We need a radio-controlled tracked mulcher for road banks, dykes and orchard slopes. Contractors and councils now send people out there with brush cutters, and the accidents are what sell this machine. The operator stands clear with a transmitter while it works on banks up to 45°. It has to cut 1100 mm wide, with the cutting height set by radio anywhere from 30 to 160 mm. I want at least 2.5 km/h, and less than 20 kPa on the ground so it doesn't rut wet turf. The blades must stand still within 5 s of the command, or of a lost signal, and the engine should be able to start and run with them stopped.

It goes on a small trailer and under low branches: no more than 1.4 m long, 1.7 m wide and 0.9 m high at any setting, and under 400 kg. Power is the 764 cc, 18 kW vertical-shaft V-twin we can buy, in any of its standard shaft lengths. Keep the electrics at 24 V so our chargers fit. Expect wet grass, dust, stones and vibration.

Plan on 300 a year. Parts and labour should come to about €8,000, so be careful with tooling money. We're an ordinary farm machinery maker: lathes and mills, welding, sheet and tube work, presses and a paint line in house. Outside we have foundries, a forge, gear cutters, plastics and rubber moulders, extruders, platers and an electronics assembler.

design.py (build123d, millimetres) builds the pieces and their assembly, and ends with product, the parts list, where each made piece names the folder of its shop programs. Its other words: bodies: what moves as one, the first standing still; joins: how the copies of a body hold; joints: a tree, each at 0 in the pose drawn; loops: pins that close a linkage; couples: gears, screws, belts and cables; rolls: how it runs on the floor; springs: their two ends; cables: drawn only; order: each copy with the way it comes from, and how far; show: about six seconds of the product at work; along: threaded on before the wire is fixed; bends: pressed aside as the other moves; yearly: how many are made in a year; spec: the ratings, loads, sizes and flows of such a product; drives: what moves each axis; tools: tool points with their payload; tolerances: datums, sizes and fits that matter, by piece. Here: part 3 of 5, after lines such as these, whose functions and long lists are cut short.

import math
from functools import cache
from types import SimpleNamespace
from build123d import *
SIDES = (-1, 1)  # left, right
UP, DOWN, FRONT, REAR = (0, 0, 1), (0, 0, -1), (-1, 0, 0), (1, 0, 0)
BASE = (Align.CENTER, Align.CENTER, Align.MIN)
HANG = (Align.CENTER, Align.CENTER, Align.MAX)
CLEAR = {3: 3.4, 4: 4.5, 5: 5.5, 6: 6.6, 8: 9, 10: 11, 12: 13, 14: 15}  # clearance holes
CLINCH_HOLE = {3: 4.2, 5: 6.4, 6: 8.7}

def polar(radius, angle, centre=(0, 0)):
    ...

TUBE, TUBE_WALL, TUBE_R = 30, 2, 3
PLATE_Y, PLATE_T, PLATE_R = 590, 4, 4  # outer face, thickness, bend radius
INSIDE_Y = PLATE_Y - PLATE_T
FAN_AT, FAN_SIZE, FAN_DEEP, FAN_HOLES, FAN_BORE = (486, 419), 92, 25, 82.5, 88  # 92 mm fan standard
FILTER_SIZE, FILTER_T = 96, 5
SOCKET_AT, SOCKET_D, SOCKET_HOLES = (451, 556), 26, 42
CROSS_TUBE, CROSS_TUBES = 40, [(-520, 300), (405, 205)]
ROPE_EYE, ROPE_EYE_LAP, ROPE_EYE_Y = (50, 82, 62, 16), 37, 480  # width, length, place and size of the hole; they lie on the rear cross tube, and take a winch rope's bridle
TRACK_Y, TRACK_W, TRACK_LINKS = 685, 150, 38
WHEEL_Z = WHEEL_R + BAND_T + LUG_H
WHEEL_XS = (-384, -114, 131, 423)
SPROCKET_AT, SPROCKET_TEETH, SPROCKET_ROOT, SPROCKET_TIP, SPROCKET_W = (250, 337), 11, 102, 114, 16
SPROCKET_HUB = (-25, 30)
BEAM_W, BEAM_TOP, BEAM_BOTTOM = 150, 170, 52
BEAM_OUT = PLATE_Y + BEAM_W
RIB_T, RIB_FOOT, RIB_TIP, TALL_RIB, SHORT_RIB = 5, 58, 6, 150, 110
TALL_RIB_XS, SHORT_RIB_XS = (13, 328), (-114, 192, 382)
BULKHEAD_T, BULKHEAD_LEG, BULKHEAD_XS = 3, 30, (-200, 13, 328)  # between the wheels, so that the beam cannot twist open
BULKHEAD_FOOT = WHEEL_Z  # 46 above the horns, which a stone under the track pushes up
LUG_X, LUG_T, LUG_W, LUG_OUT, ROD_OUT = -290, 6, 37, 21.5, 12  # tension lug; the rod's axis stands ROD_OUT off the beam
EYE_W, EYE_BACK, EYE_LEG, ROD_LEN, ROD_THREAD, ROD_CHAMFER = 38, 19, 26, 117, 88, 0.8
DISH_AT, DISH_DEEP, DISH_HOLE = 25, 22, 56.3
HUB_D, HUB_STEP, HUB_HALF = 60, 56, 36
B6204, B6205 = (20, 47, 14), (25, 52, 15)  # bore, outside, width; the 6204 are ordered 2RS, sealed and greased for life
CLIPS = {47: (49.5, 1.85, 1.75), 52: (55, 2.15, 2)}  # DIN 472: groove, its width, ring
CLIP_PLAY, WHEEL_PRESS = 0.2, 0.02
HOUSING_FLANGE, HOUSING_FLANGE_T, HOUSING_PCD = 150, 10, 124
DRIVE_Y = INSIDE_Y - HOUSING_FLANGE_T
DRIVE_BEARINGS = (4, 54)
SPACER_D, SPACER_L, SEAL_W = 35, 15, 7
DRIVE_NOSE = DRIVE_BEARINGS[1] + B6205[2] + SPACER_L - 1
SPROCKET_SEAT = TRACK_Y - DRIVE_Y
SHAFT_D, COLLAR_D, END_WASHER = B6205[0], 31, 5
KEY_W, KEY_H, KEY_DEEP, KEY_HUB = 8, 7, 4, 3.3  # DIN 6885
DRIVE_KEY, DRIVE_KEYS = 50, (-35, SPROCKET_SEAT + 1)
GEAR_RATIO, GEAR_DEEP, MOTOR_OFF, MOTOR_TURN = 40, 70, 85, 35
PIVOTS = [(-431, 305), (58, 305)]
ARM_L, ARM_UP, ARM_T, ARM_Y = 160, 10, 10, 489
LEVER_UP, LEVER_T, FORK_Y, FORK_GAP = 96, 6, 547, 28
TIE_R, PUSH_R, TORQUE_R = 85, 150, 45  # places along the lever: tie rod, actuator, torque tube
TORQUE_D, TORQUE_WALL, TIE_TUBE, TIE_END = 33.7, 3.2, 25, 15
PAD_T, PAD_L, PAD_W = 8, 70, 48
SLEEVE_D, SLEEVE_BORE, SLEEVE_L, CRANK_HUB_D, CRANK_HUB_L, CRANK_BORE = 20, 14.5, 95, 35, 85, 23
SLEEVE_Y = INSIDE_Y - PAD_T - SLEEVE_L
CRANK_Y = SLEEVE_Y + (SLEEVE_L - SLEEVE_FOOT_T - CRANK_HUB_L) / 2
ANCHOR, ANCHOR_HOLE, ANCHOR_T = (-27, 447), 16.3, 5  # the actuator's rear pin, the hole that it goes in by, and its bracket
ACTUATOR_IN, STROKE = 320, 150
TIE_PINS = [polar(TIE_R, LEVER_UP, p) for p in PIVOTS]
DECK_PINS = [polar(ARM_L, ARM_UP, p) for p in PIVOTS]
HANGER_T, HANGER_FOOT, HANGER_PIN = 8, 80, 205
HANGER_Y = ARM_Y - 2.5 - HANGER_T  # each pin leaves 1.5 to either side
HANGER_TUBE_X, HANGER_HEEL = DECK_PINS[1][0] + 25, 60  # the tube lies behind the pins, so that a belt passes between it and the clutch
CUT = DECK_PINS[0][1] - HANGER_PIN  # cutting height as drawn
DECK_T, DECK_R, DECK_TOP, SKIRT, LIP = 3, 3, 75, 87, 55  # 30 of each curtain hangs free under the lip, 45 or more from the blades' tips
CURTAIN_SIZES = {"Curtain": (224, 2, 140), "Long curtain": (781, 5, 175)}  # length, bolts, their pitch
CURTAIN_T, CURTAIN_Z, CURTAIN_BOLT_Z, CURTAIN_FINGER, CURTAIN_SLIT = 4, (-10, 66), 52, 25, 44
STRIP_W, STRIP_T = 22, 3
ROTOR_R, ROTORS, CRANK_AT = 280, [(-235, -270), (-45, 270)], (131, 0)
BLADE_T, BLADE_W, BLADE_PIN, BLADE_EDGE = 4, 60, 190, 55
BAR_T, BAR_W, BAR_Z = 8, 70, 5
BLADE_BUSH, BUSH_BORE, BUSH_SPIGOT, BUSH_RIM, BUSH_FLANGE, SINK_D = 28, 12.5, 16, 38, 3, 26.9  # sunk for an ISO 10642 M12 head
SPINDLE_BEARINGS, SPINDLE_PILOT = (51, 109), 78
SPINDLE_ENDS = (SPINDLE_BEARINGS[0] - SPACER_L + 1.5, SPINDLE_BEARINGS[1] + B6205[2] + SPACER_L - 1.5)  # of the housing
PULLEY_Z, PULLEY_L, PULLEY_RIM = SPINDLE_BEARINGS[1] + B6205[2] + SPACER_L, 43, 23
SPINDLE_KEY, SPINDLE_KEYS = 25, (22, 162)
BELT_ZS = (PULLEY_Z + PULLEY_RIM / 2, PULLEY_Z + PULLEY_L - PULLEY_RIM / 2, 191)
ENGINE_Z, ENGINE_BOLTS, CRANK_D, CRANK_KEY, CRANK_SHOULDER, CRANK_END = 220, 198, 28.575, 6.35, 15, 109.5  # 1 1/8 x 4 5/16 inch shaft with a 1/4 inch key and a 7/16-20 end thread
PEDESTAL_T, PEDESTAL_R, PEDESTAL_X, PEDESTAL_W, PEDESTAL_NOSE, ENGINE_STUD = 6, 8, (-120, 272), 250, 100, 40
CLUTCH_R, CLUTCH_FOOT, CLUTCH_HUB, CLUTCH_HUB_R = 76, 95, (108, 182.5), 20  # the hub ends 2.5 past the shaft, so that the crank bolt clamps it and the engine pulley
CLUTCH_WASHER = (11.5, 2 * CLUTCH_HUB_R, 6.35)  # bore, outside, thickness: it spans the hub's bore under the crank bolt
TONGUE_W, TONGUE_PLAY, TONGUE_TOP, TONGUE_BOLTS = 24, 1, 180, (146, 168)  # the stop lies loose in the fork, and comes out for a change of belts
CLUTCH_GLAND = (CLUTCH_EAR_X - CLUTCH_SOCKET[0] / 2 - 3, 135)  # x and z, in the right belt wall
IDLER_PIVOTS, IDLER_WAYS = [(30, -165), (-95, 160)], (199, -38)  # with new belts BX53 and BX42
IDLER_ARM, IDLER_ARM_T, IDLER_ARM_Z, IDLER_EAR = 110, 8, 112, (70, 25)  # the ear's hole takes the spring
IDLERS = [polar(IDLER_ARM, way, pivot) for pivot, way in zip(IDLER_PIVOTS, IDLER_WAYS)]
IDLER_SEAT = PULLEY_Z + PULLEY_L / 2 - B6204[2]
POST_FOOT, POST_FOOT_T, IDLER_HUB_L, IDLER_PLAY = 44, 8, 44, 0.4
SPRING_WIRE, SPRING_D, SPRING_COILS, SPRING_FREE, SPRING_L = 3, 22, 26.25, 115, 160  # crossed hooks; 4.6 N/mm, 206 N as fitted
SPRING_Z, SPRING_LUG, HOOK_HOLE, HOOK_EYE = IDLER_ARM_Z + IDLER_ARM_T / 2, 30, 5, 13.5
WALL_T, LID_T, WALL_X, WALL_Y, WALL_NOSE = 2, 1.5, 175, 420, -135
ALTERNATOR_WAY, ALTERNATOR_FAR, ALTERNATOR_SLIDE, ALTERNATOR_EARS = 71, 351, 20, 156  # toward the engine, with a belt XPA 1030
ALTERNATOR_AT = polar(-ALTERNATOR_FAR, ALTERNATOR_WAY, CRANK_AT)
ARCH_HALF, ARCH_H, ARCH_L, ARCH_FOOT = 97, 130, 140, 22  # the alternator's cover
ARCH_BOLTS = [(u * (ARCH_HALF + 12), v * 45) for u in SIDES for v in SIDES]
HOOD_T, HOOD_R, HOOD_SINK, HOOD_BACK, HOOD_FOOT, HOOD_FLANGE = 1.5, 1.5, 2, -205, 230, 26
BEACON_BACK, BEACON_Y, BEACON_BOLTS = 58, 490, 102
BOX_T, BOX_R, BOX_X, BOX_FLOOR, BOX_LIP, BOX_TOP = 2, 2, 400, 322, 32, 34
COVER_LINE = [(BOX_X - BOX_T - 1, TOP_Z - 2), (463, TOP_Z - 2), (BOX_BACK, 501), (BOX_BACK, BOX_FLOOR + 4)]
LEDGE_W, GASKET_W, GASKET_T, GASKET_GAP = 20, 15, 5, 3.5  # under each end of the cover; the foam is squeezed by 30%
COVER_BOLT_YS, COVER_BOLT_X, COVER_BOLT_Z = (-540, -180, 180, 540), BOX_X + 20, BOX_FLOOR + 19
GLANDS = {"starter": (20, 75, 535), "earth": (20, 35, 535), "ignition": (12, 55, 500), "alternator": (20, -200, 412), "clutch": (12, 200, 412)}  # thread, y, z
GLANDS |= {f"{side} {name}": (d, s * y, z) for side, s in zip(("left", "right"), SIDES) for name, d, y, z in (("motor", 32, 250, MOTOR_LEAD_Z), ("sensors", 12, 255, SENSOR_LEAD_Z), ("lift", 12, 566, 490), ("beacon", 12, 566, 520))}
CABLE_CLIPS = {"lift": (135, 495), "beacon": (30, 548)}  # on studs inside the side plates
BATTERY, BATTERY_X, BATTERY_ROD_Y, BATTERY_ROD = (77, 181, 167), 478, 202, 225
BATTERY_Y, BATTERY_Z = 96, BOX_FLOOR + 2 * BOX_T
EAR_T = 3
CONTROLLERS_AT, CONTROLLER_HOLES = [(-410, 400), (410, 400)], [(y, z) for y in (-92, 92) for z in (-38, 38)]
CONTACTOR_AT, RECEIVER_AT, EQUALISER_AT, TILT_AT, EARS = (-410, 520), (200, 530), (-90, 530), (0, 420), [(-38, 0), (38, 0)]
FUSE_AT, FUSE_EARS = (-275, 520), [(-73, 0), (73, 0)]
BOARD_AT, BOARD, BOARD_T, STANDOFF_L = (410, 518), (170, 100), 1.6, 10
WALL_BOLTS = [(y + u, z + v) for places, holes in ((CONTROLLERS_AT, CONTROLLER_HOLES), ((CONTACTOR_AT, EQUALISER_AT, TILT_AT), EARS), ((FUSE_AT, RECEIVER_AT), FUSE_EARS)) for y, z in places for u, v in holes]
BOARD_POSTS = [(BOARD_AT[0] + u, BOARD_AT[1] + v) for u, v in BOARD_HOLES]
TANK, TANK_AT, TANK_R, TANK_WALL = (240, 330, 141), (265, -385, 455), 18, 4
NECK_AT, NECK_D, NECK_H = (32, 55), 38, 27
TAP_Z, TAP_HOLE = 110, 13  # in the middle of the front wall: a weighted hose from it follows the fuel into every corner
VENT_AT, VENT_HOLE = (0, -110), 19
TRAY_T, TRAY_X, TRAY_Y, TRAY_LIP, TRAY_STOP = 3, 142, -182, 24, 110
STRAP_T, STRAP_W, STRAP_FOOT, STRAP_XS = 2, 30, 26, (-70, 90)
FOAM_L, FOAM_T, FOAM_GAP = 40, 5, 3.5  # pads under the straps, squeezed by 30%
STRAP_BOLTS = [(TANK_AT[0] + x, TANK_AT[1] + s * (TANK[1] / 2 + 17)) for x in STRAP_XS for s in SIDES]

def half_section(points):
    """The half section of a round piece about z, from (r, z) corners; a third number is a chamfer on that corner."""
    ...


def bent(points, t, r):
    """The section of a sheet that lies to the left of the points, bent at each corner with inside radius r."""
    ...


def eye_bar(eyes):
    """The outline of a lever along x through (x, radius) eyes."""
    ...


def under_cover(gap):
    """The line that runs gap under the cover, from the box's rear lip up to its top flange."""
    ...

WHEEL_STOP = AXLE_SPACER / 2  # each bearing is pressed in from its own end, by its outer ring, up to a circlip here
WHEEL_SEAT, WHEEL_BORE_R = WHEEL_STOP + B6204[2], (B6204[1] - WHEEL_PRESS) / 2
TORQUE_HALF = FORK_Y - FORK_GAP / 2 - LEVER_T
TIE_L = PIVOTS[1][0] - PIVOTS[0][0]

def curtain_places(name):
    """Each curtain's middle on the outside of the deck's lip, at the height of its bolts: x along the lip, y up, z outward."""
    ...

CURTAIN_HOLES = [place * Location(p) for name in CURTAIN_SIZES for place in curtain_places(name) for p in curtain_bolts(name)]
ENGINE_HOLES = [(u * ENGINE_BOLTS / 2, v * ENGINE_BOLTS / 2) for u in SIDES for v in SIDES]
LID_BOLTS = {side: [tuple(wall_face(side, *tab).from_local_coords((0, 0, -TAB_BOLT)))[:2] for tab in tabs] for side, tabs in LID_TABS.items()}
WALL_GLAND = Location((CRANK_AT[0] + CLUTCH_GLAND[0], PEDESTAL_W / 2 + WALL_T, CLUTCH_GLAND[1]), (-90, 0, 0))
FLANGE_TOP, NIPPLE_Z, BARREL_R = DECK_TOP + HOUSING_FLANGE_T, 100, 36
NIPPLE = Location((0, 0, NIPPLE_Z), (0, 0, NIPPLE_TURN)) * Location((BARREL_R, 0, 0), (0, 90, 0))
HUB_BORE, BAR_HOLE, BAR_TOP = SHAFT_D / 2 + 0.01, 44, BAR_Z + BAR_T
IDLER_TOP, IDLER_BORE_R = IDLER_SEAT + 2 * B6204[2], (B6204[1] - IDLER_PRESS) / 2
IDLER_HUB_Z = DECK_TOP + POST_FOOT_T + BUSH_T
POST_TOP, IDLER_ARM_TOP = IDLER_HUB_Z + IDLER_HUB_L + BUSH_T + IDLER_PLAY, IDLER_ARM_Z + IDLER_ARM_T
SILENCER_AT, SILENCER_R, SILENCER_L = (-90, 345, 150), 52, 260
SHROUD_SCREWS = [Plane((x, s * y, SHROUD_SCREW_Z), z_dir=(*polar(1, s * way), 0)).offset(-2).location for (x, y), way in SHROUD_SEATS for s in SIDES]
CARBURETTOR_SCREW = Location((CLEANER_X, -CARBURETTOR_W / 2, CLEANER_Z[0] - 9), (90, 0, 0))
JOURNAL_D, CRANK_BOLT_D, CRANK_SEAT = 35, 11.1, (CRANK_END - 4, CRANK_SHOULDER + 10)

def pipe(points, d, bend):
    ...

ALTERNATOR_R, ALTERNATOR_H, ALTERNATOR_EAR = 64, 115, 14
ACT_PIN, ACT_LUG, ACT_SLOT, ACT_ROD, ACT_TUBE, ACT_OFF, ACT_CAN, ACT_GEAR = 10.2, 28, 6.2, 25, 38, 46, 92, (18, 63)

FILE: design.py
@cache
def make_actuator_housing():
    (low, high), top = ACT_GEAR, ACTUATOR_IN - 21.6
    with BuildPart() as housing:
        with BuildSketch(Plane((-ACT_OFF / 2, 0, low))):
            SlotCenterToCenter(ACT_OFF, ACT_OFF + 6)
        extrude(amount=high - low)
        fillet(housing.edges().group_by(Axis.Z)[0] + housing.edges().group_by(Axis.Z)[-1], 2.5)
        Box(ACT_LUG, ACT_LUG, low, align=BASE)
        Cylinder(ACT_LUG / 2, ACT_LUG, rotation=(90, 0, 0))
        Cylinder(ACT_PIN / 2, ACT_LUG, rotation=(90, 0, 0), mode=Mode.SUBTRACT)
        with Locations((0, 0, -2)):
            Box(2 * ACT_LUG, ACT_SLOT, ACT_LUG, mode=Mode.SUBTRACT)
        with Locations((-ACT_OFF * 0.9, 0, low)):
            Cylinder(5, 11, align=HANG)  # cable gland
        with Locations((0, 0, top)):
            Cylinder(ACT_TUBE / 2, top - high, align=HANG)
            Cylinder(ACT_TUBE / 2 + 1.5, 14, align=HANG)
            Cylinder(ACT_ROD / 2 + 0.15, top - high + 2, align=HANG, mode=Mode.SUBTRACT)
    return housing.part


@cache
def make_actuator_motor():
    with BuildPart() as motor:
        with Locations((-ACT_OFF, 0, ACT_GEAR[1])):
            Cylinder(ACT_OFF / 2 - 2, ACT_CAN, align=BASE)
        fillet(motor.edges().group_by(Axis.Z)[-1], 3)
    return motor.part


@cache
def make_actuator_rod():
    with BuildPart() as rod:
        revolve(half_section([(0, ACT_GEAR[1]), (ACT_ROD / 2, ACT_GEAR[1]), (ACT_ROD / 2, ACTUATOR_IN + ACT_ROD / 2, 2), (0, ACTUATOR_IN + ACT_ROD / 2)]), Axis.Z)
        with Locations(Location((0, 0, ACTUATOR_IN), (90, 0, 0))):
            Cylinder(ACT_PIN / 2, 2 * ACT_ROD, mode=Mode.SUBTRACT)
    return rod.part


# ======== Bought: beacons, fan, socket, switches, electrics

BEACON_R, BEACON_BASE, BEACON_H, CAGE_R, CAGE_H, CAGE_WIRE = 38, 8, 56, 44, 76, 3


@cache
def make_beacon_base():
    with BuildPart() as base:
        with BuildSketch():
            SlotCenterToCenter(BEACON_BOLTS, 16, rotation=90)
            with GridLocations(0, BEACON_BOLTS, 1, 2):
                Circle(CLEAR[5] / 2, mode=Mode.SUBTRACT)
        extrude(amount=EAR_T)
        Cylinder(CAGE_R + 2.5, EAR_T, align=BASE)
        Cylinder(BEACON_R + 1, BEACON_BASE, align=BASE)
        with Locations((0, 0, EAR_T)):
            Cylinder(BEACON_R - 3, BEACON_BASE, align=BASE, mode=Mode.SUBTRACT)
        add(make_beacon_cage(), mode=Mode.SUBTRACT)
    return base.part


@cache
def make_beacon_lens():
    r = BEACON_R
    with BuildPart() as lens:
        revolve(half_section([(0, EAR_T), (r - 3, EAR_T), (r - 3, BEACON_BASE), (r, BEACON_BASE), (r, 26, 1), (r - 2, 26), (r - 2, 29), (r, 29, 1), (r - 1.5, BEACON_H), (0, BEACON_H)]), Axis.Z)
        fillet(lens.edges().group_by(Axis.Z)[-1], 7)
    return lens.part


@cache
def make_beacon_cage():
    with BuildPart() as cage:
        for turn, high in ((25, CAGE_H), (115, CAGE_H - 2)):
            add(pipe([(*polar(s * CAGE_R, turn), z) for s, z in ((1, 0.5), (1, high), (-1, high), (-1, 0.5))], CAGE_WIRE, 12))
        with Locations((0, 0, 34), (0, 0, CAGE_H - 16)):
            Torus(CAGE_R, CAGE_WIRE / 2 - 0.3)
    return cage.part


FAN_HUB, FAN_FLANGE = 37, 4


def make_fan_frame():
    with BuildPart() as frame:
        with BuildSketch(Plane.XY, Plane.XY.offset(FAN_DEEP - FAN_FLANGE)):
            RectangleRounded(FAN_SIZE, FAN_SIZE, 4)
            with GridLocations(FAN_HOLES, FAN_HOLES, 2, 2):
                Circle(2.15, mode=Mode.SUBTRACT)
        extrude(amount=FAN_FLANGE)
        Cylinder(FAN_SIZE / 2 - 0.2, FAN_DEEP, align=BASE)
        Cylinder(FAN_BORE / 2, FAN_DEEP, align=BASE, mode=Mode.SUBTRACT)
        with BuildSketch():
            Circle(FAN_HUB / 2)
            Rectangle(FAN_SIZE - 2, 4)
            Rectangle(4, FAN_SIZE - 2)
        extrude(amount=3)
        Cylinder(4, 18, align=BASE)
    return frame.part


def make_fan_rotor():
    with BuildPart() as rotor:
        with Locations((0, 0, 3.4)):
            Cylinder(FAN_HUB / 2, FAN_DEEP - 4, align=BASE)
        with PolarLocations(28.5, 7):
            with Locations(Location((0, 0, 14), (40, 0, 0))):
                Box(26, 24, 1.2)
        Cylinder(4.05, 18.1, align=BASE, mode=Mode.SUBTRACT)
    return rotor.part


def make_fan_filter():
    with BuildPart() as grille:
        with BuildSketch():
            RectangleRounded(FILTER_SIZE, FILTER_SIZE, 4)
            with GridLocations(FAN_HOLES, FAN_HOLES, 2, 2):
                Circle(CLEAR[4] / 2, mode=Mode.SUBTRACT)
            with GridLocations(4, 0, 18, 1):
                Rectangle(2, FILTER_SIZE - 12, mode=Mode.SUBTRACT)
        extrude(amount=FILTER_T)
    return grille.part


def make_charging_socket():
    with BuildPart() as socket:
        with BuildSketch():
            for s in SIDES:
                add(eye_bar([(0, 16), (SOCKET_HOLES / 2, 6)]).rotate(Axis.Z, 90 + 90 * s))
            with GridLocations(SOCKET_HOLES, 0, 2, 1):
                Circle(CLEAR[4] / 2, mode=Mode.SUBTRACT)
        extrude(amount=EAR_T)
        with BuildSketch():  # flap
            RectangleRounded(30, 30, 9)
        extrude(amount=10, taper=8)
        with Locations(Location((0, 15, 4.5), (0, 90, 0))):  # its hinge
            Cylinder(4, 24)
        Cylinder(SOCKET_D / 2, 30, align=HANG)
    return socket.part


def turned(points):
    with BuildPart() as piece:
        revolve(half_section(points), Axis.Z)
    return piece.part


def ring(bore, outside, low, high):
    return turned([(bore / 2, low), (outside / 2, low), (outside / 2, high), (bore / 2, high)])


BARREL, BARREL_L, SWITCH_DEEP = 22, 13, 46


def switch_body(collar, pocket):
    return turned([(0, -BARREL_L), (BARREL / 2, -BARREL_L), (BARREL / 2, 0), (14.8, 0), (14.8, collar, 1.2), (pocket / 2, collar), (pocket / 2, 2), (0, 2)])


def make_stop_body():
    return switch_body(11, 18.3)


def make_stop_head():
    with BuildPart() as head:
        add(turned([(0, 7), (9, 7), (9, 20), (20, 20, 1.5), (20, 39), (0, 39)]))
        fillet(head.edges().group_by(Axis.Z)[-1], 9.5)
    return head.part


def make_key_switch_body():
    return switch_body(9, 19.3)


def make_key_switch_lock():
    with BuildPart() as lock:
        add(turned([(0, 2.1), (9.5, 2.1), (9.5, 10.5, 0.6), (0, 10.5)]))
        with BuildSketch(Plane.YZ):
            with Locations((0, 18)):
                Rectangle(8, 16)
            with Locations((0, 32)):
                RectangleRounded(24, 20, 7)
        extrude(amount=1, both=True)
    return lock.part


@cache
def make_switch_contacts(blocks):
    with BuildPart() as contacts:
        with Locations((0, 0, -BARREL_L)):
            Box(29.5, 29.5, 8)
            Cylinder(BARREL / 2, 4, align=BASE, mode=Mode.SUBTRACT)
            Box(10 * blocks, 38, SWITCH_DEEP - BARREL_L, align=HANG)
    return contacts.part


@cache
def make_switch_nut():
    return ring(BARREL, 29, 0, 6)


def make_voltmeter():
    return turned([(0, -SWITCH_DEEP), (BARREL / 2 - 1, -SWITCH_DEEP), (BARREL / 2 - 1, -BARREL_L), (BARREL / 2, -BARREL_L), (BARREL / 2, 0), (14.5, 0), (14.5, 10, 1.5), (0, 10)])


def make_aerial():
    return turned([(0, -12), (3, -12), (3, 0), (8, 0), (8, 8, 2), (5.5, 10), (4.5, 40, 2), (0, 40)])


BATTERY_POSTS = [(27, s * 72) for s in SIDES]


@cache
def make_battery():
    with BuildPart() as battery:
        Box(*BATTERY, align=BASE)
        fillet(battery.edges().filter_by(Axis.Z), 4)
        with Locations(*[(x, y, BATTERY[2]) for x, y in BATTERY_POSTS]):
            Cylinder(6, 6, align=BASE)
    return battery.part


def wall_unit(size, holes, fins=0):
    """A closed unit on a foot plate."""
    with BuildPart() as unit:
        with BuildSketch():
            RectangleRounded(2 * holes[-1][0] + 16, max(size[1], 2 * holes[-1][1] + 16), 4)
            with Locations(*holes):
                Circle(CLEAR[5] / 2, mode=Mode.SUBTRACT)
        extrude(amount=EAR_T)
        with BuildSketch():
            RectangleRounded(*size[:2], 4)
        extrude(amount=size[2])
        if fins:
            with Locations((0, 0, size[2])):
                with GridLocations(0, size[1] / (fins + 1), 1, fins):
                    Box(size[0], 6, 12, align=HANG, mode=Mode.SUBTRACT)
    return unit.part


CONTROLLER, CONTACTOR, FUSE, RECEIVER, EQUALISER, TILT_SENSOR = (164, 92, 56), (58, 56, 62), (130, 60, 36), (130, 44, 30), (58, 56, 24), (58, 44, 22)


@cache
def make_motor_controller():
    return wall_unit(CONTROLLER, CONTROLLER_HOLES, 8)


def make_contactor():
    return wall_unit(CONTACTOR, EARS)


def make_fuse_box():
    return wall_unit(FUSE, FUSE_EARS)


def make_receiver():
    return wall_unit(RECEIVER, FUSE_EARS)


def make_equaliser():
    return wall_unit(EQUALISER, EARS)


def make_tilt_sensor():
    return wall_unit(TILT_SENSOR, EARS)


@cache
def make_cover_gasket():
    with BuildPart() as strip:
        extrude(Plane.XZ * bent(under_cover(GASKET_GAP - GASKET_T), GASKET_T, BOX_T + BOX_R), GASKET_W / 2, both=True)
    return strip.part


CAP_R, CAP_STEM, CAP_GRIP, CAP_TOP = 29, 22.5, 18, 12


def make_filler_neck():
    """Its flange is spin-welded on the tank."""
    r, pilot = NECK_D / 2, NECK_D / 2 - 0.3
    return turned([(r - 4, -TANK_WALL), (pilot, -TANK_WALL), (pilot, 0), (r + 5, 0), (r + 5, 4), (r, 4), (r, NECK_H), (r - 4, NECK_H)])


def make_fuel_cap():
    with BuildPart() as cap:
        add(turned([(NECK_D / 2, -CAP_GRIP), (CAP_STEM, -CAP_GRIP), (CAP_STEM, CAP_TOP - 6), (0, CAP_TOP - 6), (0, 0), (NECK_D / 2, 0)]))
        with PolarLocations(CAP_STEM + 1, 18):
            Cylinder(2, 2 * CAP_GRIP, mode=Mode.SUBTRACT)
    return cap.part

def make_fuel_cap_top():
    return turned([(0, CAP_TOP - 6), (CAP_R, CAP_TOP - 6), (CAP_R, CAP_TOP - 3), (CAP_R - 8, CAP_TOP), (0, CAP_TOP)])


TAP_BARB, TAP_OUT, TAP_SPOUT, PICK_UP = 20, 14, 26, (18, 28)


def make_fuel_tap():
    """With a barb inside the tank, and its spout to one side."""
    with BuildPart() as tap:
        add(turned([(0, -TAP_BARB), (2.5, -TAP_BARB), (2.5, -10), (TAP_HOLE / 2, -10, 1), (TAP_HOLE / 2, 0), (10, 0), (10, 24), (0, 24)]))
        with Locations(Location((0, 0, TAP_OUT), (0, 90, 0))):
            Cylinder(4, TAP_SPOUT, align=BASE)
            Cylinder(1.75, TAP_SPOUT, align=BASE, mode=Mode.SUBTRACT)
        with Locations((0, 0, TAP_OUT + 2)):
            Cylinder(1.75, TAP_OUT + TAP_BARB + 2, align=HANG, mode=Mode.SUBTRACT)
        with Locations((0, 0, 24)):
            Box(24, 5, 8, align=BASE)  # lever
    return tap.part


def make_fuel_pick_up():
    d, length = PICK_UP
    return turned([(0, -length / 2), (d / 2, -length / 2, 2), (d / 2, length / 2 - 8, 2), (2.5, length / 2 - 8), (2.5, length / 2), (1.5, length / 2), (1.5, 0), (0, 0)])


def make_tank_vent():
    r = VENT_HOLE / 2
    return turned([(0, -30), (r - 1.5, -30, 1), (r - 1.5, -9), (r, -7), (r, 0), (r + 5, 0), (r + 5, 3), (9, 3), (9, 12, 2), (0, 12)])


# ======== Bought: standard parts

HEX = {4: (7, 2.8, 3.2, 5), 5: (8, 3.5, 4.7, 6.2), 6: (10, 4, 5.2, 7), 8: (13, 5.3, 6.8, 9.2), 10: (16, 6.4, 8.4, 11.4), 12: (18, 7.5, 10.8, 14.4), 14: (21, 8.8, 12.8, 17)}  # across flats, head, nut, lock nut
FLANGED = {5: (8, 5.4, 11.8, 1), 6: (10, 6.6, 14.2, 1.1), 8: (13, 8.1, 18, 1.2), 10: (15, 9.2, 22.3, 1.5), 12: (16, 11.5, 26.6, 1.8), CRANK_BOLT_D: (16, 10, 24, 1.6)}  # DIN 6921
RING_EDGES = {B6204: (28.6, 29.2), B6205: (33.6, 34.2)}


def hexagon(flats, high):
    with BuildPart() as head:
        with BuildSketch():
            RegularPolygon(flats / 2, 6, major_radius=False)
        extrude(amount=high)
        Cone(0.475 * flats + 1.73 * high, 0.475 * flats, high, align=BASE, mode=Mode.INTERSECT)
    return head.part


def shank(d, length):
    return turned([(0, -length), (d / 2, -length, 0.6), (d / 2, 0), (0, 0)])


@cache
def make_hex_bolt(d, length):
    with BuildPart() as bolt:
        add([hexagon(*HEX[d][:2]), shank(d, length)])
    return bolt.part


@cache
def make_flange_bolt(d, length):
    flats, high, across, edge = FLANGED[d]
    with BuildPart() as bolt:
        add([hexagon(flats, high), shank(d, length), turned([(0, 0), (across / 2, 0), (across / 2, edge), (0.45 * flats, 2 * edge), (0, 2 * edge)])])
    return bolt.part


@cache
def make_round_screw(d, length, across, high):
    with BuildPart() as screw:
        add(turned([(0, -length), (d / 2, -length, 0.4), (d / 2, 0), (across / 2, 0), (across / 2, 0.3 * high), (0.42 * across, 0.7 * high), (0.25 * across, high), (0, high)]))
        with BuildSketch(Plane.XY.offset(high)):
            RegularPolygon(0.3 * d, 6, major_radius=False)
        extrude(amount=-0.7 * high, mode=Mode.SUBTRACT)
    return screw.part


@cache
def make_sunk_screw(length):
    with BuildPart() as screw:
        add(turned([(0, -length), (6, -length, 0.8), (6, 6 - SINK_D / 2), (SINK_D / 2, 0), (0, 0)]))
        with BuildSketch():
            RegularPolygon(4, 6, major_radius=False)
        extrude(amount=-4.3, mode=Mode.SUBTRACT)
    return screw.part


@cache
def make_shoulder_screw(length):
    with BuildPart() as screw:
        add(turned([(0, -13), (4, -13, 0.7), (4, -2.8), (3.1, -2.8), (3.1, 0), (4.99, 0), (4.99, length), (8, length), (8, length + 7, 0.6), (0, length + 7)]))
        with BuildSketch(Plane.XY.offset(length + 7)):
            RegularPolygon(2.5, 6, major_radius=False)
        extrude(amount=-4.2, mode=Mode.SUBTRACT)
    return screw.part


@cache
def make_nut(d, locking=False):
    flats, _, high, total = HEX[d]
    with BuildPart() as nut:
        add(hexagon(flats, high))
        if locking:
            add(turned([(0, high), (0.47 * flats, high), (0.4 * flats, total), (0, total)]))
        Cylinder(d / 2, total, align=BASE, mode=Mode.SUBTRACT)
    return nut.part


@cache
def make_flange_nut(d):
    flats, _, across, edge = FLANGED[d]
    with BuildPart() as nut:
        add([hexagon(flats, d), turned([(0, 0), (across / 2, 0), (across / 2, edge), (0.45 * flats, 2 * edge), (0, 2 * edge)])])
        Cylinder(d / 2, d, align=BASE, mode=Mode.SUBTRACT)
    return nut.part


@cache
def make_washer(bore, outside, t):
    return ring(bore, outside, 0, t)


@cache
def make_battery_rod():
    return shank(8, BATTERY_ROD)


@cache
def make_engine_stud():
    return shank(10, ENGINE_STUD)


@cache
def make_clinch_nut(d):
    hole, (across, high) = CLINCH_HOLE[d] / 2, {5: (8.7, 2), 6: (11, 4)}[d]
    return turned([(d / 2, -0.9), (hole, -0.9), (hole, 0), (across / 2, 0), (across / 2, high), (d / 2, high)])


@cache
def make_standoff():
    return ring(3, CLINCH_HOLE[3], 0, STANDOFF_L)


@cache
def make_rivet_nut():
    return turned([(4, -16.5), (5.45, -16.5, 0.4), (5.45, 0), (8, 0), (8, 1.5), (4.5, 1.5), (4.5, -8.5), (4, -8.5)])


@cache
def make_inner_ring(size):
    return ring(size[0], RING_EDGES[size][0], 0, size[2])


@cache
def make_outer_ring(size):
    return ring(RING_EDGES[size][1], size[1], 0, size[2])


@cache
def make_circlip(bore):
    groove, _, t = CLIPS[bore]
    with BuildPart() as clip:
        with BuildSketch():
            Circle(groove / 2)
            with Locations((0, -0.9)):
                Circle(groove / 2 - 3.6, mode=Mode.SUBTRACT)
            with Locations((0, 3.2 - groove / 2)):
                Rectangle(17, 6.4)
                Rectangle(7.4, 8, mode=Mode.SUBTRACT)
                with GridLocations(12.4, 0, 2, 1):
                    Circle(1.25, mode=Mode.SUBTRACT)
            Circle(groove / 2, mode=Mode.INTERSECT)
        extrude(amount=t)
    return clip.part


@cache
def make_shaft_seal(inside, outside):
    shaft, bore = inside / 2, outside / 2
    return turned([(shaft + 1.5, 0), (bore, 0, 0.6), (bore, SEAL_W, 0.6), (bore - 2.4, SEAL_W), (bore - 2.4, 2), (shaft + 2.2, 2), (shaft + 2.4, 6.6), (shaft + 1.6, 6.6), (shaft, 5), (shaft + 1.4, 2)])


@cache
def make_key(length):
    with BuildPart() as key:
        with BuildSketch():
            SlotOverall(length, KEY_W)
        extrude(amount=KEY_H)
    return key.part


@cache
def make_flanged_bush(bore, outside, length, across, t):
    return turned([(bore / 2 + 0.03, t - length), (outside / 2, t - length, 0.4), (outside / 2, 0), (across / 2, 0), (across / 2, t), (bore / 2 + 0.03, t, 0.3)])


@cache
def make_grease_nipple():
    with BuildPart() as nipple:
        add([hexagon(7, 3).rotate(Axis.Z, 30), shank(6, 5.5), turned([(0, 3), (3, 3), (2.45, 4.4), (2.45, 5.8), (3.25, 6.8), (3.25, 7.9), (1.6, 10.5), (0, 10.5)])])
    return nipple.part


GLAND_RING = 1  # the sealing ring under the hexagon, squeezed
GLAND_SIZES = {32: SimpleNamespace(thread=10, flats=36, high=35, body=8.4, neck=31.2, seal=26.2, cable=(11, 21), nut=(41, 7)),
               20: SimpleNamespace(thread=9, flats=25, high=27, body=6.5, neck=21.2, seal=17.2, cable=(7, 13), nut=(26, 6)),
               12: SimpleNamespace(thread=8, flats=15, high=21, body=5, neck=12.4, seal=9.8, cable=(3.5, 7), nut=(18, 5))}


def gland_hexagon(flats, z, high):
    with BuildPart() as piece:
        with Locations((0, 0, z)):
            Cylinder(0.578 * flats, high, align=BASE)
        chamfer(piece.faces().sort_by(Axis.Z)[-1].edges(), 0.05 * flats)
        with BuildSketch(Plane.XY.offset(z)):
            RegularPolygon(flats / 2, 6, major_radius=False)
        extrude(amount=high, mode=Mode.INTERSECT)
    return piece.part


@cache
def make_gland_body(d):
    g = GLAND_SIZES[d]
    top, end, way = 0.66 * g.high, GLAND_RING - g.thread, g.cable[1] / 2 + 0.4
    with BuildPart() as body:
        add([gland_hexagon(g.flats, GLAND_RING, g.body - GLAND_RING), turned([(0, end), (d / 2, end, 0.7), (d / 2, GLAND_RING + 0.5), (g.neck / 2, GLAND_RING + 0.5), (g.neck / 2, top), (0, top)])])
        add(turned([(0, end), (way, end), (way, g.body), (g.seal / 2, g.body), (g.seal / 2, top), (0, top)]), mode=Mode.SUBTRACT)
    return body.part


@cache
def make_gland_seal(d):
    g = GLAND_SIZES[d]
    way, outside = g.cable[1] / 2, g.seal / 2 - 0.05
    with BuildPart() as seal:
        add([turned([(way, g.body), (outside, g.body), (outside, 0.7 * g.high), (way + 0.6, 0.93 * g.high), (way, 0.93 * g.high)]), ring(d + 0.2, g.flats, 0, GLAND_RING)])
    return seal.part


@cache
def make_gland_dome(d):
    g = GLAND_SIZES[d]
    low, mouth, side, neck = g.body + 1, g.cable[1] / 2 + 0.7, 0.48 * g.flats, g.neck / 2 + 0.05
    with BuildPart() as dome:
        add(gland_hexagon(g.flats, low, 0.64 * g.high - low))
        with BuildSketch(Plane.XZ):
            with BuildLine():
                Polyline((mouth + 0.5, g.high), (0, g.high), (0, low), (side, low), (side, 0.7 * g.high))
                RadiusArc((side, 0.7 * g.high), (mouth + 0.5, g.high), -0.42 * g.flats)
            make_face()
        revolve(axis=Axis.Z)
        add(turned([(0, low), (neck, low), (neck, 0.67 * g.high), (g.seal / 2, 0.7 * g.high + 0.1), (mouth, 0.93 * g.high), (mouth, g.high), (0, g.high)]), mode=Mode.SUBTRACT)
    return dome.part


@cache
def make_gland_nut(d):
    flats, high = GLAND_SIZES[d].nut
    with BuildPart() as nut:
        add(gland_hexagon(flats, BOX_T, high), rotation=(180, 0, 0))
        Cylinder(d / 2 + 0.05, 3 * d, mode=Mode.SUBTRACT)
    return nut.part


CLIP_FAR, CLIP_END, CLIP_W, CLIP_T, CLIP_LINER, CLIP_BEND = 11.5, 17.5, 12, 0.8, 1.5, 1.5  # about the cable's axis, on the lower leg
CLIP_AXIS, CLIP_LEGS, STUD_FLANGE = 3 + CLIP_LINER + CLIP_T, 2 * CLIP_T + 0.2, 1


@cache
def make_cable_clip_band():
    r, bend, upper = CLIP_AXIS - CLIP_T / 2, CLIP_BEND + CLIP_T / 2, CLIP_LEGS - CLIP_T / 2
    fall = math.degrees(math.asin((CLIP_AXIS - upper - bend) / (r + bend)))
    knee = polar(r + bend, fall)[0]
    with BuildPart() as band:
        with BuildLine(Plane.XZ) as path:
            Line((CLIP_END, CLIP_T / 2), (0, CLIP_T / 2))
            CenterArc((0, CLIP_AXIS), r, -90, -270 - fall)
            CenterArc((knee, upper + bend), bend, 180 - fall, 90 + fall)
            Line((knee, upper), (CLIP_END, upper))
        with BuildSketch(Plane((CLIP_END, 0, CLIP_T / 2), (0, 1, 0), (-1, 0, 0))):
            Rectangle(CLIP_W, CLIP_T)
        sweep(path=path.line)
        with Locations((CLIP_FAR, 0)):
            Cylinder(2.65, 10, mode=Mode.SUBTRACT)
        fillet(band.edges().filter_by(Axis.Z).group_by(Axis.X)[-1], 0.4 * CLIP_W)
    return band.part


@cache
def make_cable_clip_liner():
    with BuildPart() as liner:
        with BuildSketch(Plane.YZ) as channel:
            with Locations((0, CLIP_LINER / 2)):
                Rectangle(CLIP_W + 2.4, 2 * CLIP_T + CLIP_LINER)
            with Locations((0, CLIP_T / 2)):
                Rectangle(CLIP_W + 0.1, CLIP_T + 0.1, mode=Mode.SUBTRACT)
            with Locations((0, -0.5)):
                Rectangle(CLIP_W - 4, 1.2, mode=Mode.SUBTRACT)
        extrude(amount=4)
        revolve(channel.sketch, Axis((0, 0, CLIP_AXIS), (0, 1, 0)), 275)
        split(bisect_by=Plane.XY)
    return liner.part


@cache
def make_weld_stud():
    return turned([(0, 0), (3.25, 0), (3.25, STUD_FLANGE), (2.5, STUD_FLANGE), (2.5, 10, 0.5), (0, 10)])


@cache
def make_strap_pad():
    with BuildPart() as pad:
        Box(STRAP_W, FOAM_L, FOAM_T, align=HANG)
    return pad.part


@cache
def make_hole_plug():
    hole = ANCHOR_HOLE / 2
    return turned([(hole - 1.2, -9), (hole - 0.5, -9), (hole + 0.35, -PLATE_T - 0.8), (hole, -PLATE_T), (hole, 0), (10, 0), (10, 0.6), (5, 1.4), (0, 1.6), (0, 0), (hole - 1.2, 0)])


@cache
def make_post_plug():
    with BuildPart() as plug:
        with BuildSketch():
            RectangleRounded(TUBE, TUBE, TUBE_R)
        extrude(amount=4)
        fillet(plug.edges().group_by(Axis.Z)[-1], 1.6)
        with BuildSketch():
            RectangleRounded(TUBE - 2 * TUBE_WALL, TUBE - 2 * TUBE_WALL, TUBE_R - TUBE_WALL)
            Rectangle(TUBE - 9, TUBE - 9, mode=Mode.SUBTRACT)
        extrude(amount=-13)
    return plug.part


# ======== Where each copy stands, and the order in which it goes in

PLACES, BODIES, JOINS = {}, {"frame": []}, []
SIDE_NAMES = {-1: "left", 1: "right"}


def xyz(vector):
    return [round(v, 4) for v in Vector(vector)]


def at(z, flipped=False, turn=0):
    return Location((0, 0, z), (0, 0, turn)) * Location((0, 0, 0), (180 * flipped, 0, 0))


def outward(x, y, z, side, turn=0):
    """A place whose z axis points away from the middle of the machine; its x axis is turned up from the rear."""
    return Location((x, side * y, z), (-90 * side, 0, 0)) * at(0, turn=-side * turn)


def upright(x, y, z, side, t):
    """The place of a plate that is drawn as seen from the left and whose inner face stands at y."""
    return Location((x, side * y + t * (side > 0), z), (90, 0, 0))


def facing(point, way, x_dir=None):
    return Plane(origin=point, x_dir=x_dir, z_dir=way).location


class Bench:
    """A group that is built aside, step by step. Places and ways count from its origin."""

    def __init__(self, name, origin=Location(), body="frame"):
        self.name, self.origin, self.body, self.steps = name, origin, body, []

    def way(self, way):
        return xyz(Plane(self.origin).from_local_coords(way) - self.origin.position)

    def moves(self, way, travel, then):
        if not self.steps:
            return {}
        return {"path": [xyz(Vector(way) * travel), *map(self.way, then)]} if then else {"from": list(way), "travel": travel}

    def put(self, piece, *places, way=None, travel=60, then=None, on=None, **joins):
        """Copies of a piece, or of a unit as {piece: body}. They come in along their own z axis if no way is given;
        then lists further moves on the way out. They ride on the bench's body if on names none."""
        parts, steps, copies = piece if isinstance(piece, dict) else {piece: None}, {}, []
        for place in places or [Location()]:
            step = steps.setdefault(tuple(self.way(way or Plane(place).z_dir)), [])
            for name, body in parts.items():
                PLACES.setdefault(name, []).append(self.origin * place)
                copies.append(f"{name}-{len(PLACES[name])}")
                BODIES.setdefault(body or on or self.body, []).append(copies[-1])
                step.append(copies[-1])
            for join, others in joins.items():
                JOINS.extend([copies[-len(parts)], other, join] for other in ([others] if isinstance(others, str) else others))
        for way, step in steps.items():
            self.steps.append({"put": step, **self.moves(way, travel, then)})
        return copies[0] if len(copies) == 1 else copies

    def wind(self, piece, place):
        copy = self.put(piece, place)
        self.steps[-1] = {"put": [copy], "in_place": "wound"}  # an endless belt or track is levered over its wheels with its tensioner run back
        return copy

    def take(self, group, way=UP, travel=200, then=None):
        self.steps += [{"group": group.name, "steps": group.steps}, {"put": ["@" + group.name], **self.moves(self.way(way), travel, then)}]

    def bolt(self, bolt, nut, places, grip, travel=60, then=None, on=None, run=14):
        self.put(bolt, *places, travel=travel, on=on)
        self.put(nut, *[p * at(-grip, True) for p in places], travel=run, then=then, on=on)


def key_place(z):
    return facing((SHAFT_D / 2 - KEY_DEEP, 0, z), REAR, UP)


def bearing(size, inner, outer):
    return {f"Bearing {size} inner ring": inner, f"Bearing {size} outer ring": outer}


def join(first, others, how):
    JOINS.extend([first, other, how] for other in others)


def clip_place(name, side):
    """The foot of a clip's stud; the cable runs above it."""
    x, z = CABLE_CLIPS[name]
    return facing((x, side * INSIDE_Y, z - CLIP_FAR), (0, -side, 0), DOWN)


line = Bench("mulcher")

# ---- Chassis weldment. Seams are MIG welds, the studs are shot on by capacitor discharge, and all is coated before anything else goes in
plates = {-1: line.put("Left side plate", upright(0, INSIDE_Y, 0, -1, 0))}
tubes = line.put("Cross tube", *[Location((x, 0, z), (0, 0, 90)) for x, z in CROSS_TUBES], way=UP, travel=400, weld=plates[-1])
line.put("Rope eye", *[facing((CROSS_TUBES[1][0] + CROSS_TUBE / 2 - ROPE_EYE_LAP, s * ROPE_EYE_Y, CROSS_TUBES[1][1] + CROSS_TUBE / 2), UP, (0, -1, 0)) for s in SIDES], weld=tubes[1])
shop = Bench("rear box")
box = shop.put("Rear box")
shop.put("Clinch nut M5", *[facing((BOX_X, y, z), FRONT) for y, z in WALL_BOLTS], travel=10, press=box)
shop.put("Clinch nut M6", *[facing((COVER_BOLT_X, y, COVER_LINE[0][1] - 2 * BOX_T), DOWN) for y in COVER_BOLT_YS],
         *[facing((COVER_LINE[-1][0] - 2 * BOX_T, y, COVER_BOLT_Z), FRONT) for y in COVER_BOLT_YS], travel=10, press=box)
shop.put("Standoff", *[facing((BOX_X, y, z), REAR) for y, z in BOARD_POSTS], way=FRONT, travel=20, press=box)
shop.put("Battery tray", *[Location((BATTERY_X, s * BATTERY_Y, BOX_FLOOR + BOX_T)) for s in SIDES], travel=40, weld=box)
line.take(shop, REAR, 300)
shop = Bench("tank tray")
tray = shop.put("Tank tray")
shop.put("Clinch nut M6", *[facing((x, y, TANK_AT[2] - TRAY_T), DOWN) for x, y in STRAP_BOLTS], travel=10, press=tray)
line.take(shop, FRONT, 100)
plates[1] = line.put("Right side plate", upright(0, INSIDE_Y, 0, 1, 0), way=(0, 1, 0), weld=[*tubes, box])
join(plates[-1], [box, tray], "weld")
join(tray, [box], "weld")
beams, ledges = {}, {}
for s in SIDES:
    out = (0, s, 0)
    middle = s * (PLATE_Y + BEAM_W / 2)
    beams[s] = line.put("Track beam", Location((0, middle, 0)), way=out, weld=plates[s])
    line.put("Beam bulkhead", *[Location((x, middle, BULKHEAD_FOOT)) for x in BULKHEAD_XS], way=DOWN, travel=130, weld=beams[s])
    for name, xs in (("Tall rib", TALL_RIB_XS), ("Short rib", SHORT_RIB_XS)):
        line.put(name, *[facing((x - s * RIB_T / 2, s * PLATE_Y, BEAM_TOP), (s, 0, 0), out) for x in xs], way=out, travel=160, weld=[plates[s], beams[s]])
    for y, way in ((BEAM_OUT, s), (PLATE_Y, -s)):
        line.put("Tension lug", facing((LUG_X - LUG_T / 2, s * y, WHEEL_Z), REAR, (0, 0, -way)), way=(0, way, 0), weld=beams[s])
    ledges[s] = line.put("Cover ledge", Location((0, s * (INSIDE_Y - LEDGE_W / 2), 0)), way=REAR, travel=200, weld=plates[s])
    line.put("Pivot pad", *[outward(x, INSIDE_Y - PAD_T, z, s) for x, z in PIVOTS], way=(0, -s, 0), weld=plates[s])
    line.put("Actuator bracket", outward(ANCHOR[0], FORK_Y - ANCHOR_T / 2, ANCHOR[1], s), way=(0, -s, 0), weld=plates[s])
    line.put("Weld stud", *[clip_place(name, s) for name in CABLE_CLIPS], travel=20, weld=plates[s])


def fit_glands(d):
    places = [facing((BOX_X, y, z), FRONT, (0, 1, 0)) for size, y, z in GLANDS.values() if size == d]
    for place in places:
        line.put(dict.fromkeys(f"Gland {part} M{d}" for part in ("body", "seal", "dome")), place, travel=40, then=[(0, 0, math.copysign(450, place.position.Z - TANK_AT[2]))])
        line.put(f"Gland nut M{d}", place, way=REAR, travel=30, then=[(0, -place.position.Y / 10, 0), (220, 0, 0)])


def bearing_cartridge(shop, body, shaft, housing, seats, turn=0):
    """Two 6205 are pressed on the shaft by their inner rings; it slides into the housing up to one circlip, and the other locks it."""
    case = shop.put(housing, at(0, turn=turn))
    shop.put("Circlip 52", at(seats[0] - CLIP_PLAY, True), travel=30, snap=case)
    core = Bench(f"{shop.name} shaft", shop.origin, shop.body)
    axle = core.put(shaft, on=body)
    for z, way in zip(seats, (DOWN, UP)):
        core.put(bearing(6205, body, None), at(z), way=way, travel=130, press=axle)
    shop.take(core, UP, 160)
    shop.put("Circlip 52", at(seats[1] + B6205[2] + CLIP_PLAY), travel=110, snap=case)
    return axle, case


fit_glands(20)
fit_glands(12)

# ---- Track drives and running gear
sprockets, wheels, tracks = {}, {}, {}
for s in SIDES:
    side, out = SIDE_NAMES[s], (0, s, 0)
    spin, drive = f"{side} sprocket", outward(SPROCKET_AT[0], DRIVE_Y, SPROCKET_AT[1], s, MOTOR_TURN)
    shop = Bench(f"{side} drive", outward(SPROCKET_AT[0], DRIVE_Y, SPROCKET_AT[1], s, 90))  # the keys stand on top
    shaft, housing = bearing_cartridge(shop, spin, "Drive shaft", "Drive housing", DRIVE_BEARINGS, s * (90 - MOTOR_TURN))
    shop.put("Shaft seal", at(DRIVE_NOSE - 1, True), way=UP, travel=100, press=housing)
    shop.put("Seal sleeve", at(DRIVE_BEARINGS[1] + B6205[2]), travel=100, on=spin)
    shop.put("Key 50", *map(key_place, DRIVE_KEYS), travel=8, on=spin, press=shaft)
    line.take(shop, (0, -s, 0), 200)
    line.put({"Gearbox case": None, "Gearbox output": spin, "Motor stator": None, "Motor rotor": f"{side} rotor", "Motor brake": None}, drive, way=(0, -s, 0), travel=80)
    PLACES["Gearbox output"][-1] = shop.origin
    line.put("Drive bolt", *[drive * Location((*polar(HOUSING_PCD / 2, 60 * k), HOUSING_FLANGE_T + PLATE_T)) for k in range(6)], travel=40)
    hub = shop.origin * at(SPROCKET_SEAT)
    sprockets[s] = line.put("Sprocket", hub, travel=90, on=spin)
    line.put("Sprocket washer", hub * at(SPROCKET_HUB[1]), travel=30, on=spin)
    line.put("Lock nut M12", hub * at(SPROCKET_HUB[1] + END_WASHER), travel=30, on=spin)
    for k, x in enumerate(WHEEL_XS):
        wheel = f"{side} wheel {k + 1}"
        shop = Bench(wheel, outward(x, TRACK_Y, WHEEL_Z, s), wheel)
        hub = shop.put("Wheel hub")
        wheels[wheel] = shop.put("Wheel dish", at(DISH_AT), at(-DISH_AT, True), travel=20, weld=hub)
        shop.put("Circlip 47", *[at(u * (WHEEL_STOP - CLIPS[47][2]), u < 0) for u in SIDES], travel=40, snap=hub)
        rings = [shop.put(bearing(6204, "frame", None), at(-WHEEL_STOP, True), travel=40)[1]]
        shop.put("Axle spacer", at(-WHEEL_STOP), on="frame")
        rings.append(shop.put(bearing(6204, "frame", None), at(WHEEL_STOP), travel=40)[1])
        join(hub, rings, "press")
        for u in SIDES:
            shop.put("Wheel seal", at(u * (HUB_HALF - 1), u > 0), way=(0, 0, u), travel=30, press=hub)
        shop.put("Wheel axle", way=DOWN, travel=110, on="frame")
        shop.put("Axle spacer", at(WHEEL_SEAT), travel=30, on="frame")
        line.take(shop, DOWN, 130)
        ends = [outward(x, BEAM_OUT, WHEEL_Z, s), outward(x, PLATE_Y, WHEEL_Z, s) * at(0, True)]
        for name, end in zip(("outer", "inner"), ends) if not k else ():
            shop = Bench(f"{side} {name} tensioner", end)
            eye = shop.put("Tension eye")
            shop.put("Tension rod", facing((EYE_LEG, 0, ROD_OUT), REAR), travel=20, weld=eye)
            shop.put("Nut M10", facing((LUG_X - LUG_T / 2 - x, 0, ROD_OUT), FRONT), way=REAR, travel=70)
            line.take(shop, FRONT, 70)
            line.put("Nut M10", end * facing((LUG_X + LUG_T / 2 - x, 0, ROD_OUT), REAR))
        line.put("Flange bolt M12x25", *[end * at(PLATE_T * (not k)) for end in ends], travel=40)
    tracks[s] = line.wind("Track", Location((0, s * TRACK_Y, 0), (90, 0, 0)))
fit_glands(32)

# ---- Lift linkage
LEVER_YS = (TORQUE_HALF, FORK_Y + FORK_GAP / 2)
FORK = FORK_GAP + 2 * LEVER_T
linkage = Bench("lift linkage", body="front crank")
torque_tube = linkage.put("Torque tube", outward(polar(TORQUE_R, LEVER_UP, PIVOTS[0])[0], 0, polar(TORQUE_R, LEVER_UP, PIVOTS[0])[1], 1))


def fork_pin(bench, place, side, body):
    pin = outward(place[0], LEVER_YS[0] + FORK, place[1], side) * at(0, True)
    bench.bolt("Shoulder screw 10x40", "Lock nut M8", [pin], 0, on=body)


def crank(side, k, lever, body):
    """A hub with its fork and its lift arm, welded up aside."""
    shop = Bench(f"{SIDE_NAMES[side]} {lever.lower()} set", outward(PIVOTS[k][0], 0, PIVOTS[k][1], side), body)
    hub = shop.put("Crank hub", at(CRANK_Y))
    levers = [shop.put(lever, at(y, turn=-side * LEVER_UP), weld=hub) for y in LEVER_YS]
    shop.put("Lift arm", at(ARM_Y, turn=-side * ARM_UP), way=DOWN, weld=hub)
    return shop, hub, levers[0]


def pivot(bench, place, hub):
    bench.put("Pivot bush", place * at(CRANK_Y + CRANK_HUB_L), place * at(CRANK_Y, True), travel=30, press=hub)
    bench.put("Pivot sleeve", place * at(SLEEVE_Y), travel=110, on="frame")


front_hubs = {}
for s in SIDES:
    shop, front_hubs[s], lever = crank(s, 0, "Front lever", "front crank")
    linkage.take(shop, (0, s, 0))
    join(lever, [torque_tube], "weld")
for s in SIDES:
    side, tie = SIDE_NAMES[s], f"{SIDE_NAMES[s]} tie rod"
    pivot(linkage, outward(PIVOTS[0][0], 0, PIVOTS[0][1], s), front_hubs[s])
    shop = Bench(tie, outward(sum(p[0] for p in TIE_PINS) / 2, FORK_Y, TIE_PINS[0][1], s), tie)
    rod = shop.put("Tie rod")
    shop.put("Pin bush", *[Location((u * TIE_L / 2, 0)) * at(v * TIE_TUBE / 2, v < 0) for u in SIDES for v in SIDES], travel=12, press=rod)
    linkage.take(shop, REAR)
    fork_pin(linkage, TIE_PINS[0], s, "front crank")
    shop, hub, _ = crank(s, 1, "Rear lever", f"{side} rear crank")
    pivot(shop, Location(), hub)
    linkage.take(shop, REAR)
    fork_pin(linkage, TIE_PINS[1], s, f"{side} rear crank")
line.take(linkage, DOWN, 40, [(60, 0, 0), (0, 0, -90), (-60, 0, 0), (0, 0, -360)])  # round the inner tension rods and the pads
for s in SIDES:  # 70 N m: the bolts clamp the sleeves' flanges on the bare pads, and the cranks turn on the sleeves
    line.put("Washer M14", *[outward(x, PLATE_Y, z, s) for x, z in PIVOTS], travel=10)
    line.put("Pivot bolt", *[outward(x, PLATE_Y + 2.5, z, s) for x, z in PIVOTS], travel=140)
    line.put("Washer M14", *[outward(x, SLEEVE_Y, z, s) * at(0, True) for x, z in PIVOTS], travel=30)
    line.put("Lock nut M14", *[outward(x, SLEEVE_Y - 2.5, z, s) * at(0, True) for x, z in PIVOTS], travel=30)

# ---- Deck, cutters and engine
deck = Bench("deck", at(CUT), "deck")
pan = deck.put("Deck")
hanger_tube = deck.put("Hanger tube", Location((HANGER_TUBE_X, 0, DECK_TOP + CROSS_TUBE / 2), (0, 0, 90)), weld=pan)
ENGINE, ALTERNATOR = Location((*CRANK_AT, ENGINE_Z)), Location((*ALTERNATOR_AT, ENGINE_Z))
IDLER_ARMS = [Location(pivot, way) * at(IDLER_ARM_Z + IDLER_ARM_T / 2, s < 0) for s, pivot, way in zip(SIDES, IDLER_PIVOTS, IDLER_WAYS)]
PULLS = [Plane((arm * Location(IDLER_EAR)).position, UP, Plane(arm).y_dir) for arm in IDLER_ARMS]  # each spring's axis, from the hole in its arm's ear
for pull in PULLS:
    foot = pull.from_local_coords((DECK_TOP - SPRING_Z, -LUG_T / 2, SPRING_L + SPRING_LUG / 2))
    deck.put("Idler lug", facing(foot, pull.y_dir, pull.z_dir), way=UP, travel=20, weld=pan)
pedestal = deck.put("Engine pedestal", ENGINE, travel=80, weld=pan)
walls, hangers = {}, {}
for s in SIDES:
    shop = Bench(f"{SIDE_NAMES[s]} belt wall", deck.origin, "deck")
    walls[s] = shop.put(f"{SIDE_NAMES[s].title()} belt wall", weld=[pan, pedestal])
    shop.put("Clinch nut M6", *[facing((x, y, ENGINE_Z - WALL_T), DOWN) for x, y in LID_BOLTS[s]], travel=10, press=walls[s])
    deck.take(shop, UP, 160)
    front, rear = (upright(x, HANGER_Y, HANGER_PIN, s, HANGER_T) for x, _ in DECK_PINS)
    hangers[s] = deck.put("Deck hanger", front, way=UP, weld=pan)
    deck.put("Rear hanger", rear, way=UP, weld=[pan, hanger_tube])
    deck.put("Deck gusset", facing((DECK_PINS[0][0] + s * RIB_T / 2, s * HANGER_Y, DECK_TOP), (-s, 0, 0), (0, -s, 0)), way=UP, travel=160, weld=[pan, hangers[s], walls[s]])
shop = Bench("alternator stand", deck.origin, "deck")
stand = shop.put("Alternator stand", weld=[pan, walls[-1]])
shop.put("Clinch nut M6", *[ALTERNATOR * Location((x, y, -PLATE_T)) * at(0, True) for x, y in ARCH_BOLTS], travel=10, press=stand)
deck.take(shop, UP, 160)
deck.put(dict.fromkeys(f"Gland {part} M12" for part in ("body", "seal", "dome")), WALL_GLAND, travel=20, then=[(0, 0, 150)])
deck.put("Gland nut M12", WALL_GLAND, way=(0, -1, 0), travel=20, then=[(-CLUTCH_GLAND[0], 0, 0), (0, -PEDESTAL_W / 2, 0), (0, 0, 150)])
for s, pivot_at, idler_at, arm, pull in zip(SIDES, IDLER_PIVOTS, IDLERS, IDLER_ARMS, PULLS):
    side = SIDE_NAMES[s]
    deck.put("Pin bush", outward(DECK_PINS[0][0], HANGER_Y + HANGER_T, HANGER_PIN, s), travel=12, press=hangers[s])
    post, axle = Location(pivot_at), Location(idler_at)
    shop = Bench(f"{side} idler arm", deck.origin, f"{side} idler arm")
    hub = shop.put("Idler hub", post * at(IDLER_HUB_Z))
    shop.put("Idler arm", arm * at(-IDLER_ARM_T / 2), way=UP, travel=30, weld=hub)
    shop.put("Pivot bush", post * at(IDLER_HUB_Z + IDLER_HUB_L), post * at(IDLER_HUB_Z, True), travel=30, press=hub)
    shop.put("Idler post", post, way=DOWN, on="deck")
    shop.put("Idler axle", axle, travel=20)
    wheel = Bench(f"{side} idler wheel", deck.origin * axle, f"{side} idler")
    idler = wheel.put("Idler")
    join(idler, [wheel.put(bearing(6204, shop.body, None), at(z))[1] for z in (IDLER_SEAT, IDLER_SEAT + B6204[2])], "press")
    wheel.put("Circlip 47", at(IDLER_TOP + CLIP_PLAY), travel=20, snap=idler)
    shop.take(wheel, UP, 50)
    shop.bolt("Flange bolt M12x80", "Lock nut M12", [axle * at(IDLER_TOP)], IDLER_TOP - IDLER_ARM_Z, 90)
    deck.take(shop, UP, 2, [(0, 110, 0) if s > 0 else (-110, -15, 0), (0, 0, 200)])
    deck.put("Flange bolt M12x80", post * at(POST_TOP), travel=160)
    deck.put("Heavy washer M12", post * at(DECK_TOP - DECK_T, True), travel=100)
    deck.put("Lock nut M12", post * at(DECK_TOP - DECK_T - END_WASHER, True), travel=100)
    deck.put("Idler spring", pull.location, way=-Plane(arm).x_dir, travel=25, then=[(0, 40 if s > 0 else 330, 0), (0, 0, 200)])
BLADE_PINS = {}
for s, centre in zip(SIDES, ROTORS):
    side = SIDE_NAMES[s]
    spin, axis = f"{side} spindle", Location(centre)
    shop = Bench(spin, deck.origin * axis, "deck")
    turn = 270 if s < 0 else 90  # the nipple looks away from belt and spring
    shaft, housing = bearing_cartridge(shop, spin, "Spindle", "Spindle housing", SPINDLE_BEARINGS, turn)
    shop.put("Purge seal", at(SPINDLE_ENDS[0] + 1 + SEAL_W, True), way=DOWN, press=housing)  # its one lip faces out, and lets air and spare grease out into the cup
    shop.put("Shaft seal", at(SPINDLE_ENDS[1] - 1, True), way=UP, press=housing)
    shop.put("Seal sleeve", at(SPINDLE_BEARINGS[0], True), at(SPINDLE_BEARINGS[1] + B6205[2]), travel=70, on=spin)
    shop.put("Key 25", *map(key_place, SPINDLE_KEYS), travel=8, on=spin, press=shaft)
    shop.put("Grease nipple", at(0, turn=turn) * NIPPLE, travel=12)
    deck.take(shop, UP, 220)
    deck.bolt("Flange bolt M8x25", "Lock nut M8", [Location((*polar(HOUSING_PCD / 2, 45 + 90 * k, centre), FLANGE_TOP)) for k in range(4)], HOUSING_FLANGE_T + DECK_T, 40)
    deck.put("Spindle pulley", axis * at(PULLEY_Z + PULLEY_L * (s > 0), s > 0), way=UP, travel=90, on=spin)
    deck.put("Heavy washer M12", axis * at(PULLEY_Z + PULLEY_L), travel=10, on=spin)
    deck.put("Flange bolt M12x25", axis * at(PULLEY_Z + PULLEY_L + END_WASHER), travel=30, on=spin)
    shop = Bench(f"{side} cutter", deck.origin * axis, spin)
    bar = shop.put("Blade bar", at(BAR_Z))
    shop.put("Blade hub", weld=bar)
    for k in (1, 2):
        pin = at(0, turn=180 * k) * Location((BLADE_PIN, 0))
        BLADE_PINS[f"{side} blade {k}"] = (spin, shop.origin * pin)
        shop.put("Blade", pin, way=DOWN, travel=10, on=f"{side} blade {k}")
        shop.put("Blade bush", pin, way=DOWN, travel=20)
        shop.put("Blade bolt", pin * at(-BUSH_FLANGE, True))
        shop.put("Washer M12", pin * at(BAR_TOP), travel=25)
        shop.put("Lock nut M12", pin * at(BAR_TOP + 2.5), travel=25)
    deck.take(shop, DOWN, 80)
    deck.put("Blade cap", axis, way=DOWN, travel=10, on=spin)
    deck.put("Cap screw", axis * at(-BUSH_FLANGE, True), travel=35, on=spin)

ENGINE_PARTS = ["Engine block", "Engine shroud", "Fan guard", "Air cleaner", "Carburettor", "Throttle plate", "Oil filler", "Dipstick cap", "Starter", "Oil filter", "Silencer", "Heat shield"]
shop = Bench("engine", deck.origin * ENGINE, "crankshaft")
shop.put({**dict.fromkeys(ENGINE_PARTS, "deck"), "Crankshaft": None, "Crank key": None})
PLACES["Heat shield"][-1] *= Location(SILENCER_AT)
shop.put("Flange bolt M6x12", *SHROUD_SCREWS, travel=14, on="deck")
shop.put("Flange bolt M5x10", CARBURETTOR_SCREW, travel=12, on="deck")
shop.put("Engine stud", *[Location((u, v, ENGINE_STUD / 2)) for u, v in ENGINE_HOLES], way=DOWN, travel=30, on="deck")  # they guide the engine down, and take their nuts by a ring spanner
shop.put("Engine pulley", at(-ENGINE_Z), way=DOWN, travel=80)
shop.put({"Clutch rotor": None, "Clutch pulley": "clutch", "Clutch field": "deck"}, at(-ENGINE_Z), way=DOWN, travel=80)
shop.put("Clutch washer", at(CLUTCH_HUB[0] - ENGINE_Z, True), travel=20)
shop.put("Crank bolt", at(CLUTCH_HUB[0] - ENGINE_Z - CLUTCH_WASHER[2], True), travel=50)  # 70 N m
deck.take(shop, UP, 150)
for u, v in ENGINE_HOLES:
    deck.put("Lock nut M10", ENGINE * Location((u, v)) * at(-PEDESTAL_T, True), travel=15, then=[(min(-u, 0), 0, 0), (0, v, 0), (0, 0, 60), (350, 0, 0)][u < 0:])
deck.put({"Alternator case": None, "Alternator rotor": "alternator"}, ALTERNATOR, travel=45)
deck.bolt("Flange bolt M8x30", "Lock nut M8", [ALTERNATOR * Location((s * ALTERNATOR_EARS / 2, 0, ALTERNATOR_EAR)) for s in SIDES], ALTERNATOR_EAR + PLATE_T, 40, [(0, 130, 0), (0, 0, 50), (450, 0, 0)])
# The belts go under the clutch and up over it, the top one first, with their idlers pulled back; the clutch's stop and plug, and the guards, follow them
belts = [deck.wind(name, at(z)) for name, z in list(zip(("Left blade belt", "Right blade belt", "Alternator belt"), BELT_ZS))[::-1]][::-1]
deck.put("Clutch stop", Location(CRANK_AT), way=REAR, travel=70)
deck.put("Flange bolt M6x12", *[facing((PEDESTAL_X[1] + PLATE_T, CRANK_AT[1], z), REAR) for z in TONGUE_BOLTS], travel=14)
deck.put("Left belt guard", travel=4, then=[(-520, 0, 0)])
deck.put("Right belt guard", travel=4, then=[(0, 400, 0)])
deck.put("Flange bolt M6x12", *[Location((x, y, ENGINE_Z + LID_T)) for s in SIDES for x, y in LID_BOLTS[s]], travel=14)
deck.put("Alternator cover", ALTERNATOR, travel=ARCH_H)
deck.put("Flange bolt M6x12", *[ALTERNATOR * Location((x, y, HOOD_T)) for x, y in ARCH_BOLTS], travel=14)
for name in CURTAIN_SIZES:
    deck.put(name, *curtain_places(name), travel=10)
    deck.put(f"{name} strip", *[p * at(CURTAIN_T) for p in curtain_places(name)], travel=10)
deck.bolt("Flange bolt M6x20", "Lock nut M6", [p * at(CURTAIN_T + STRIP_T) for p in CURTAIN_HOLES], DECK_T + CURTAIN_T + STRIP_T, 25)
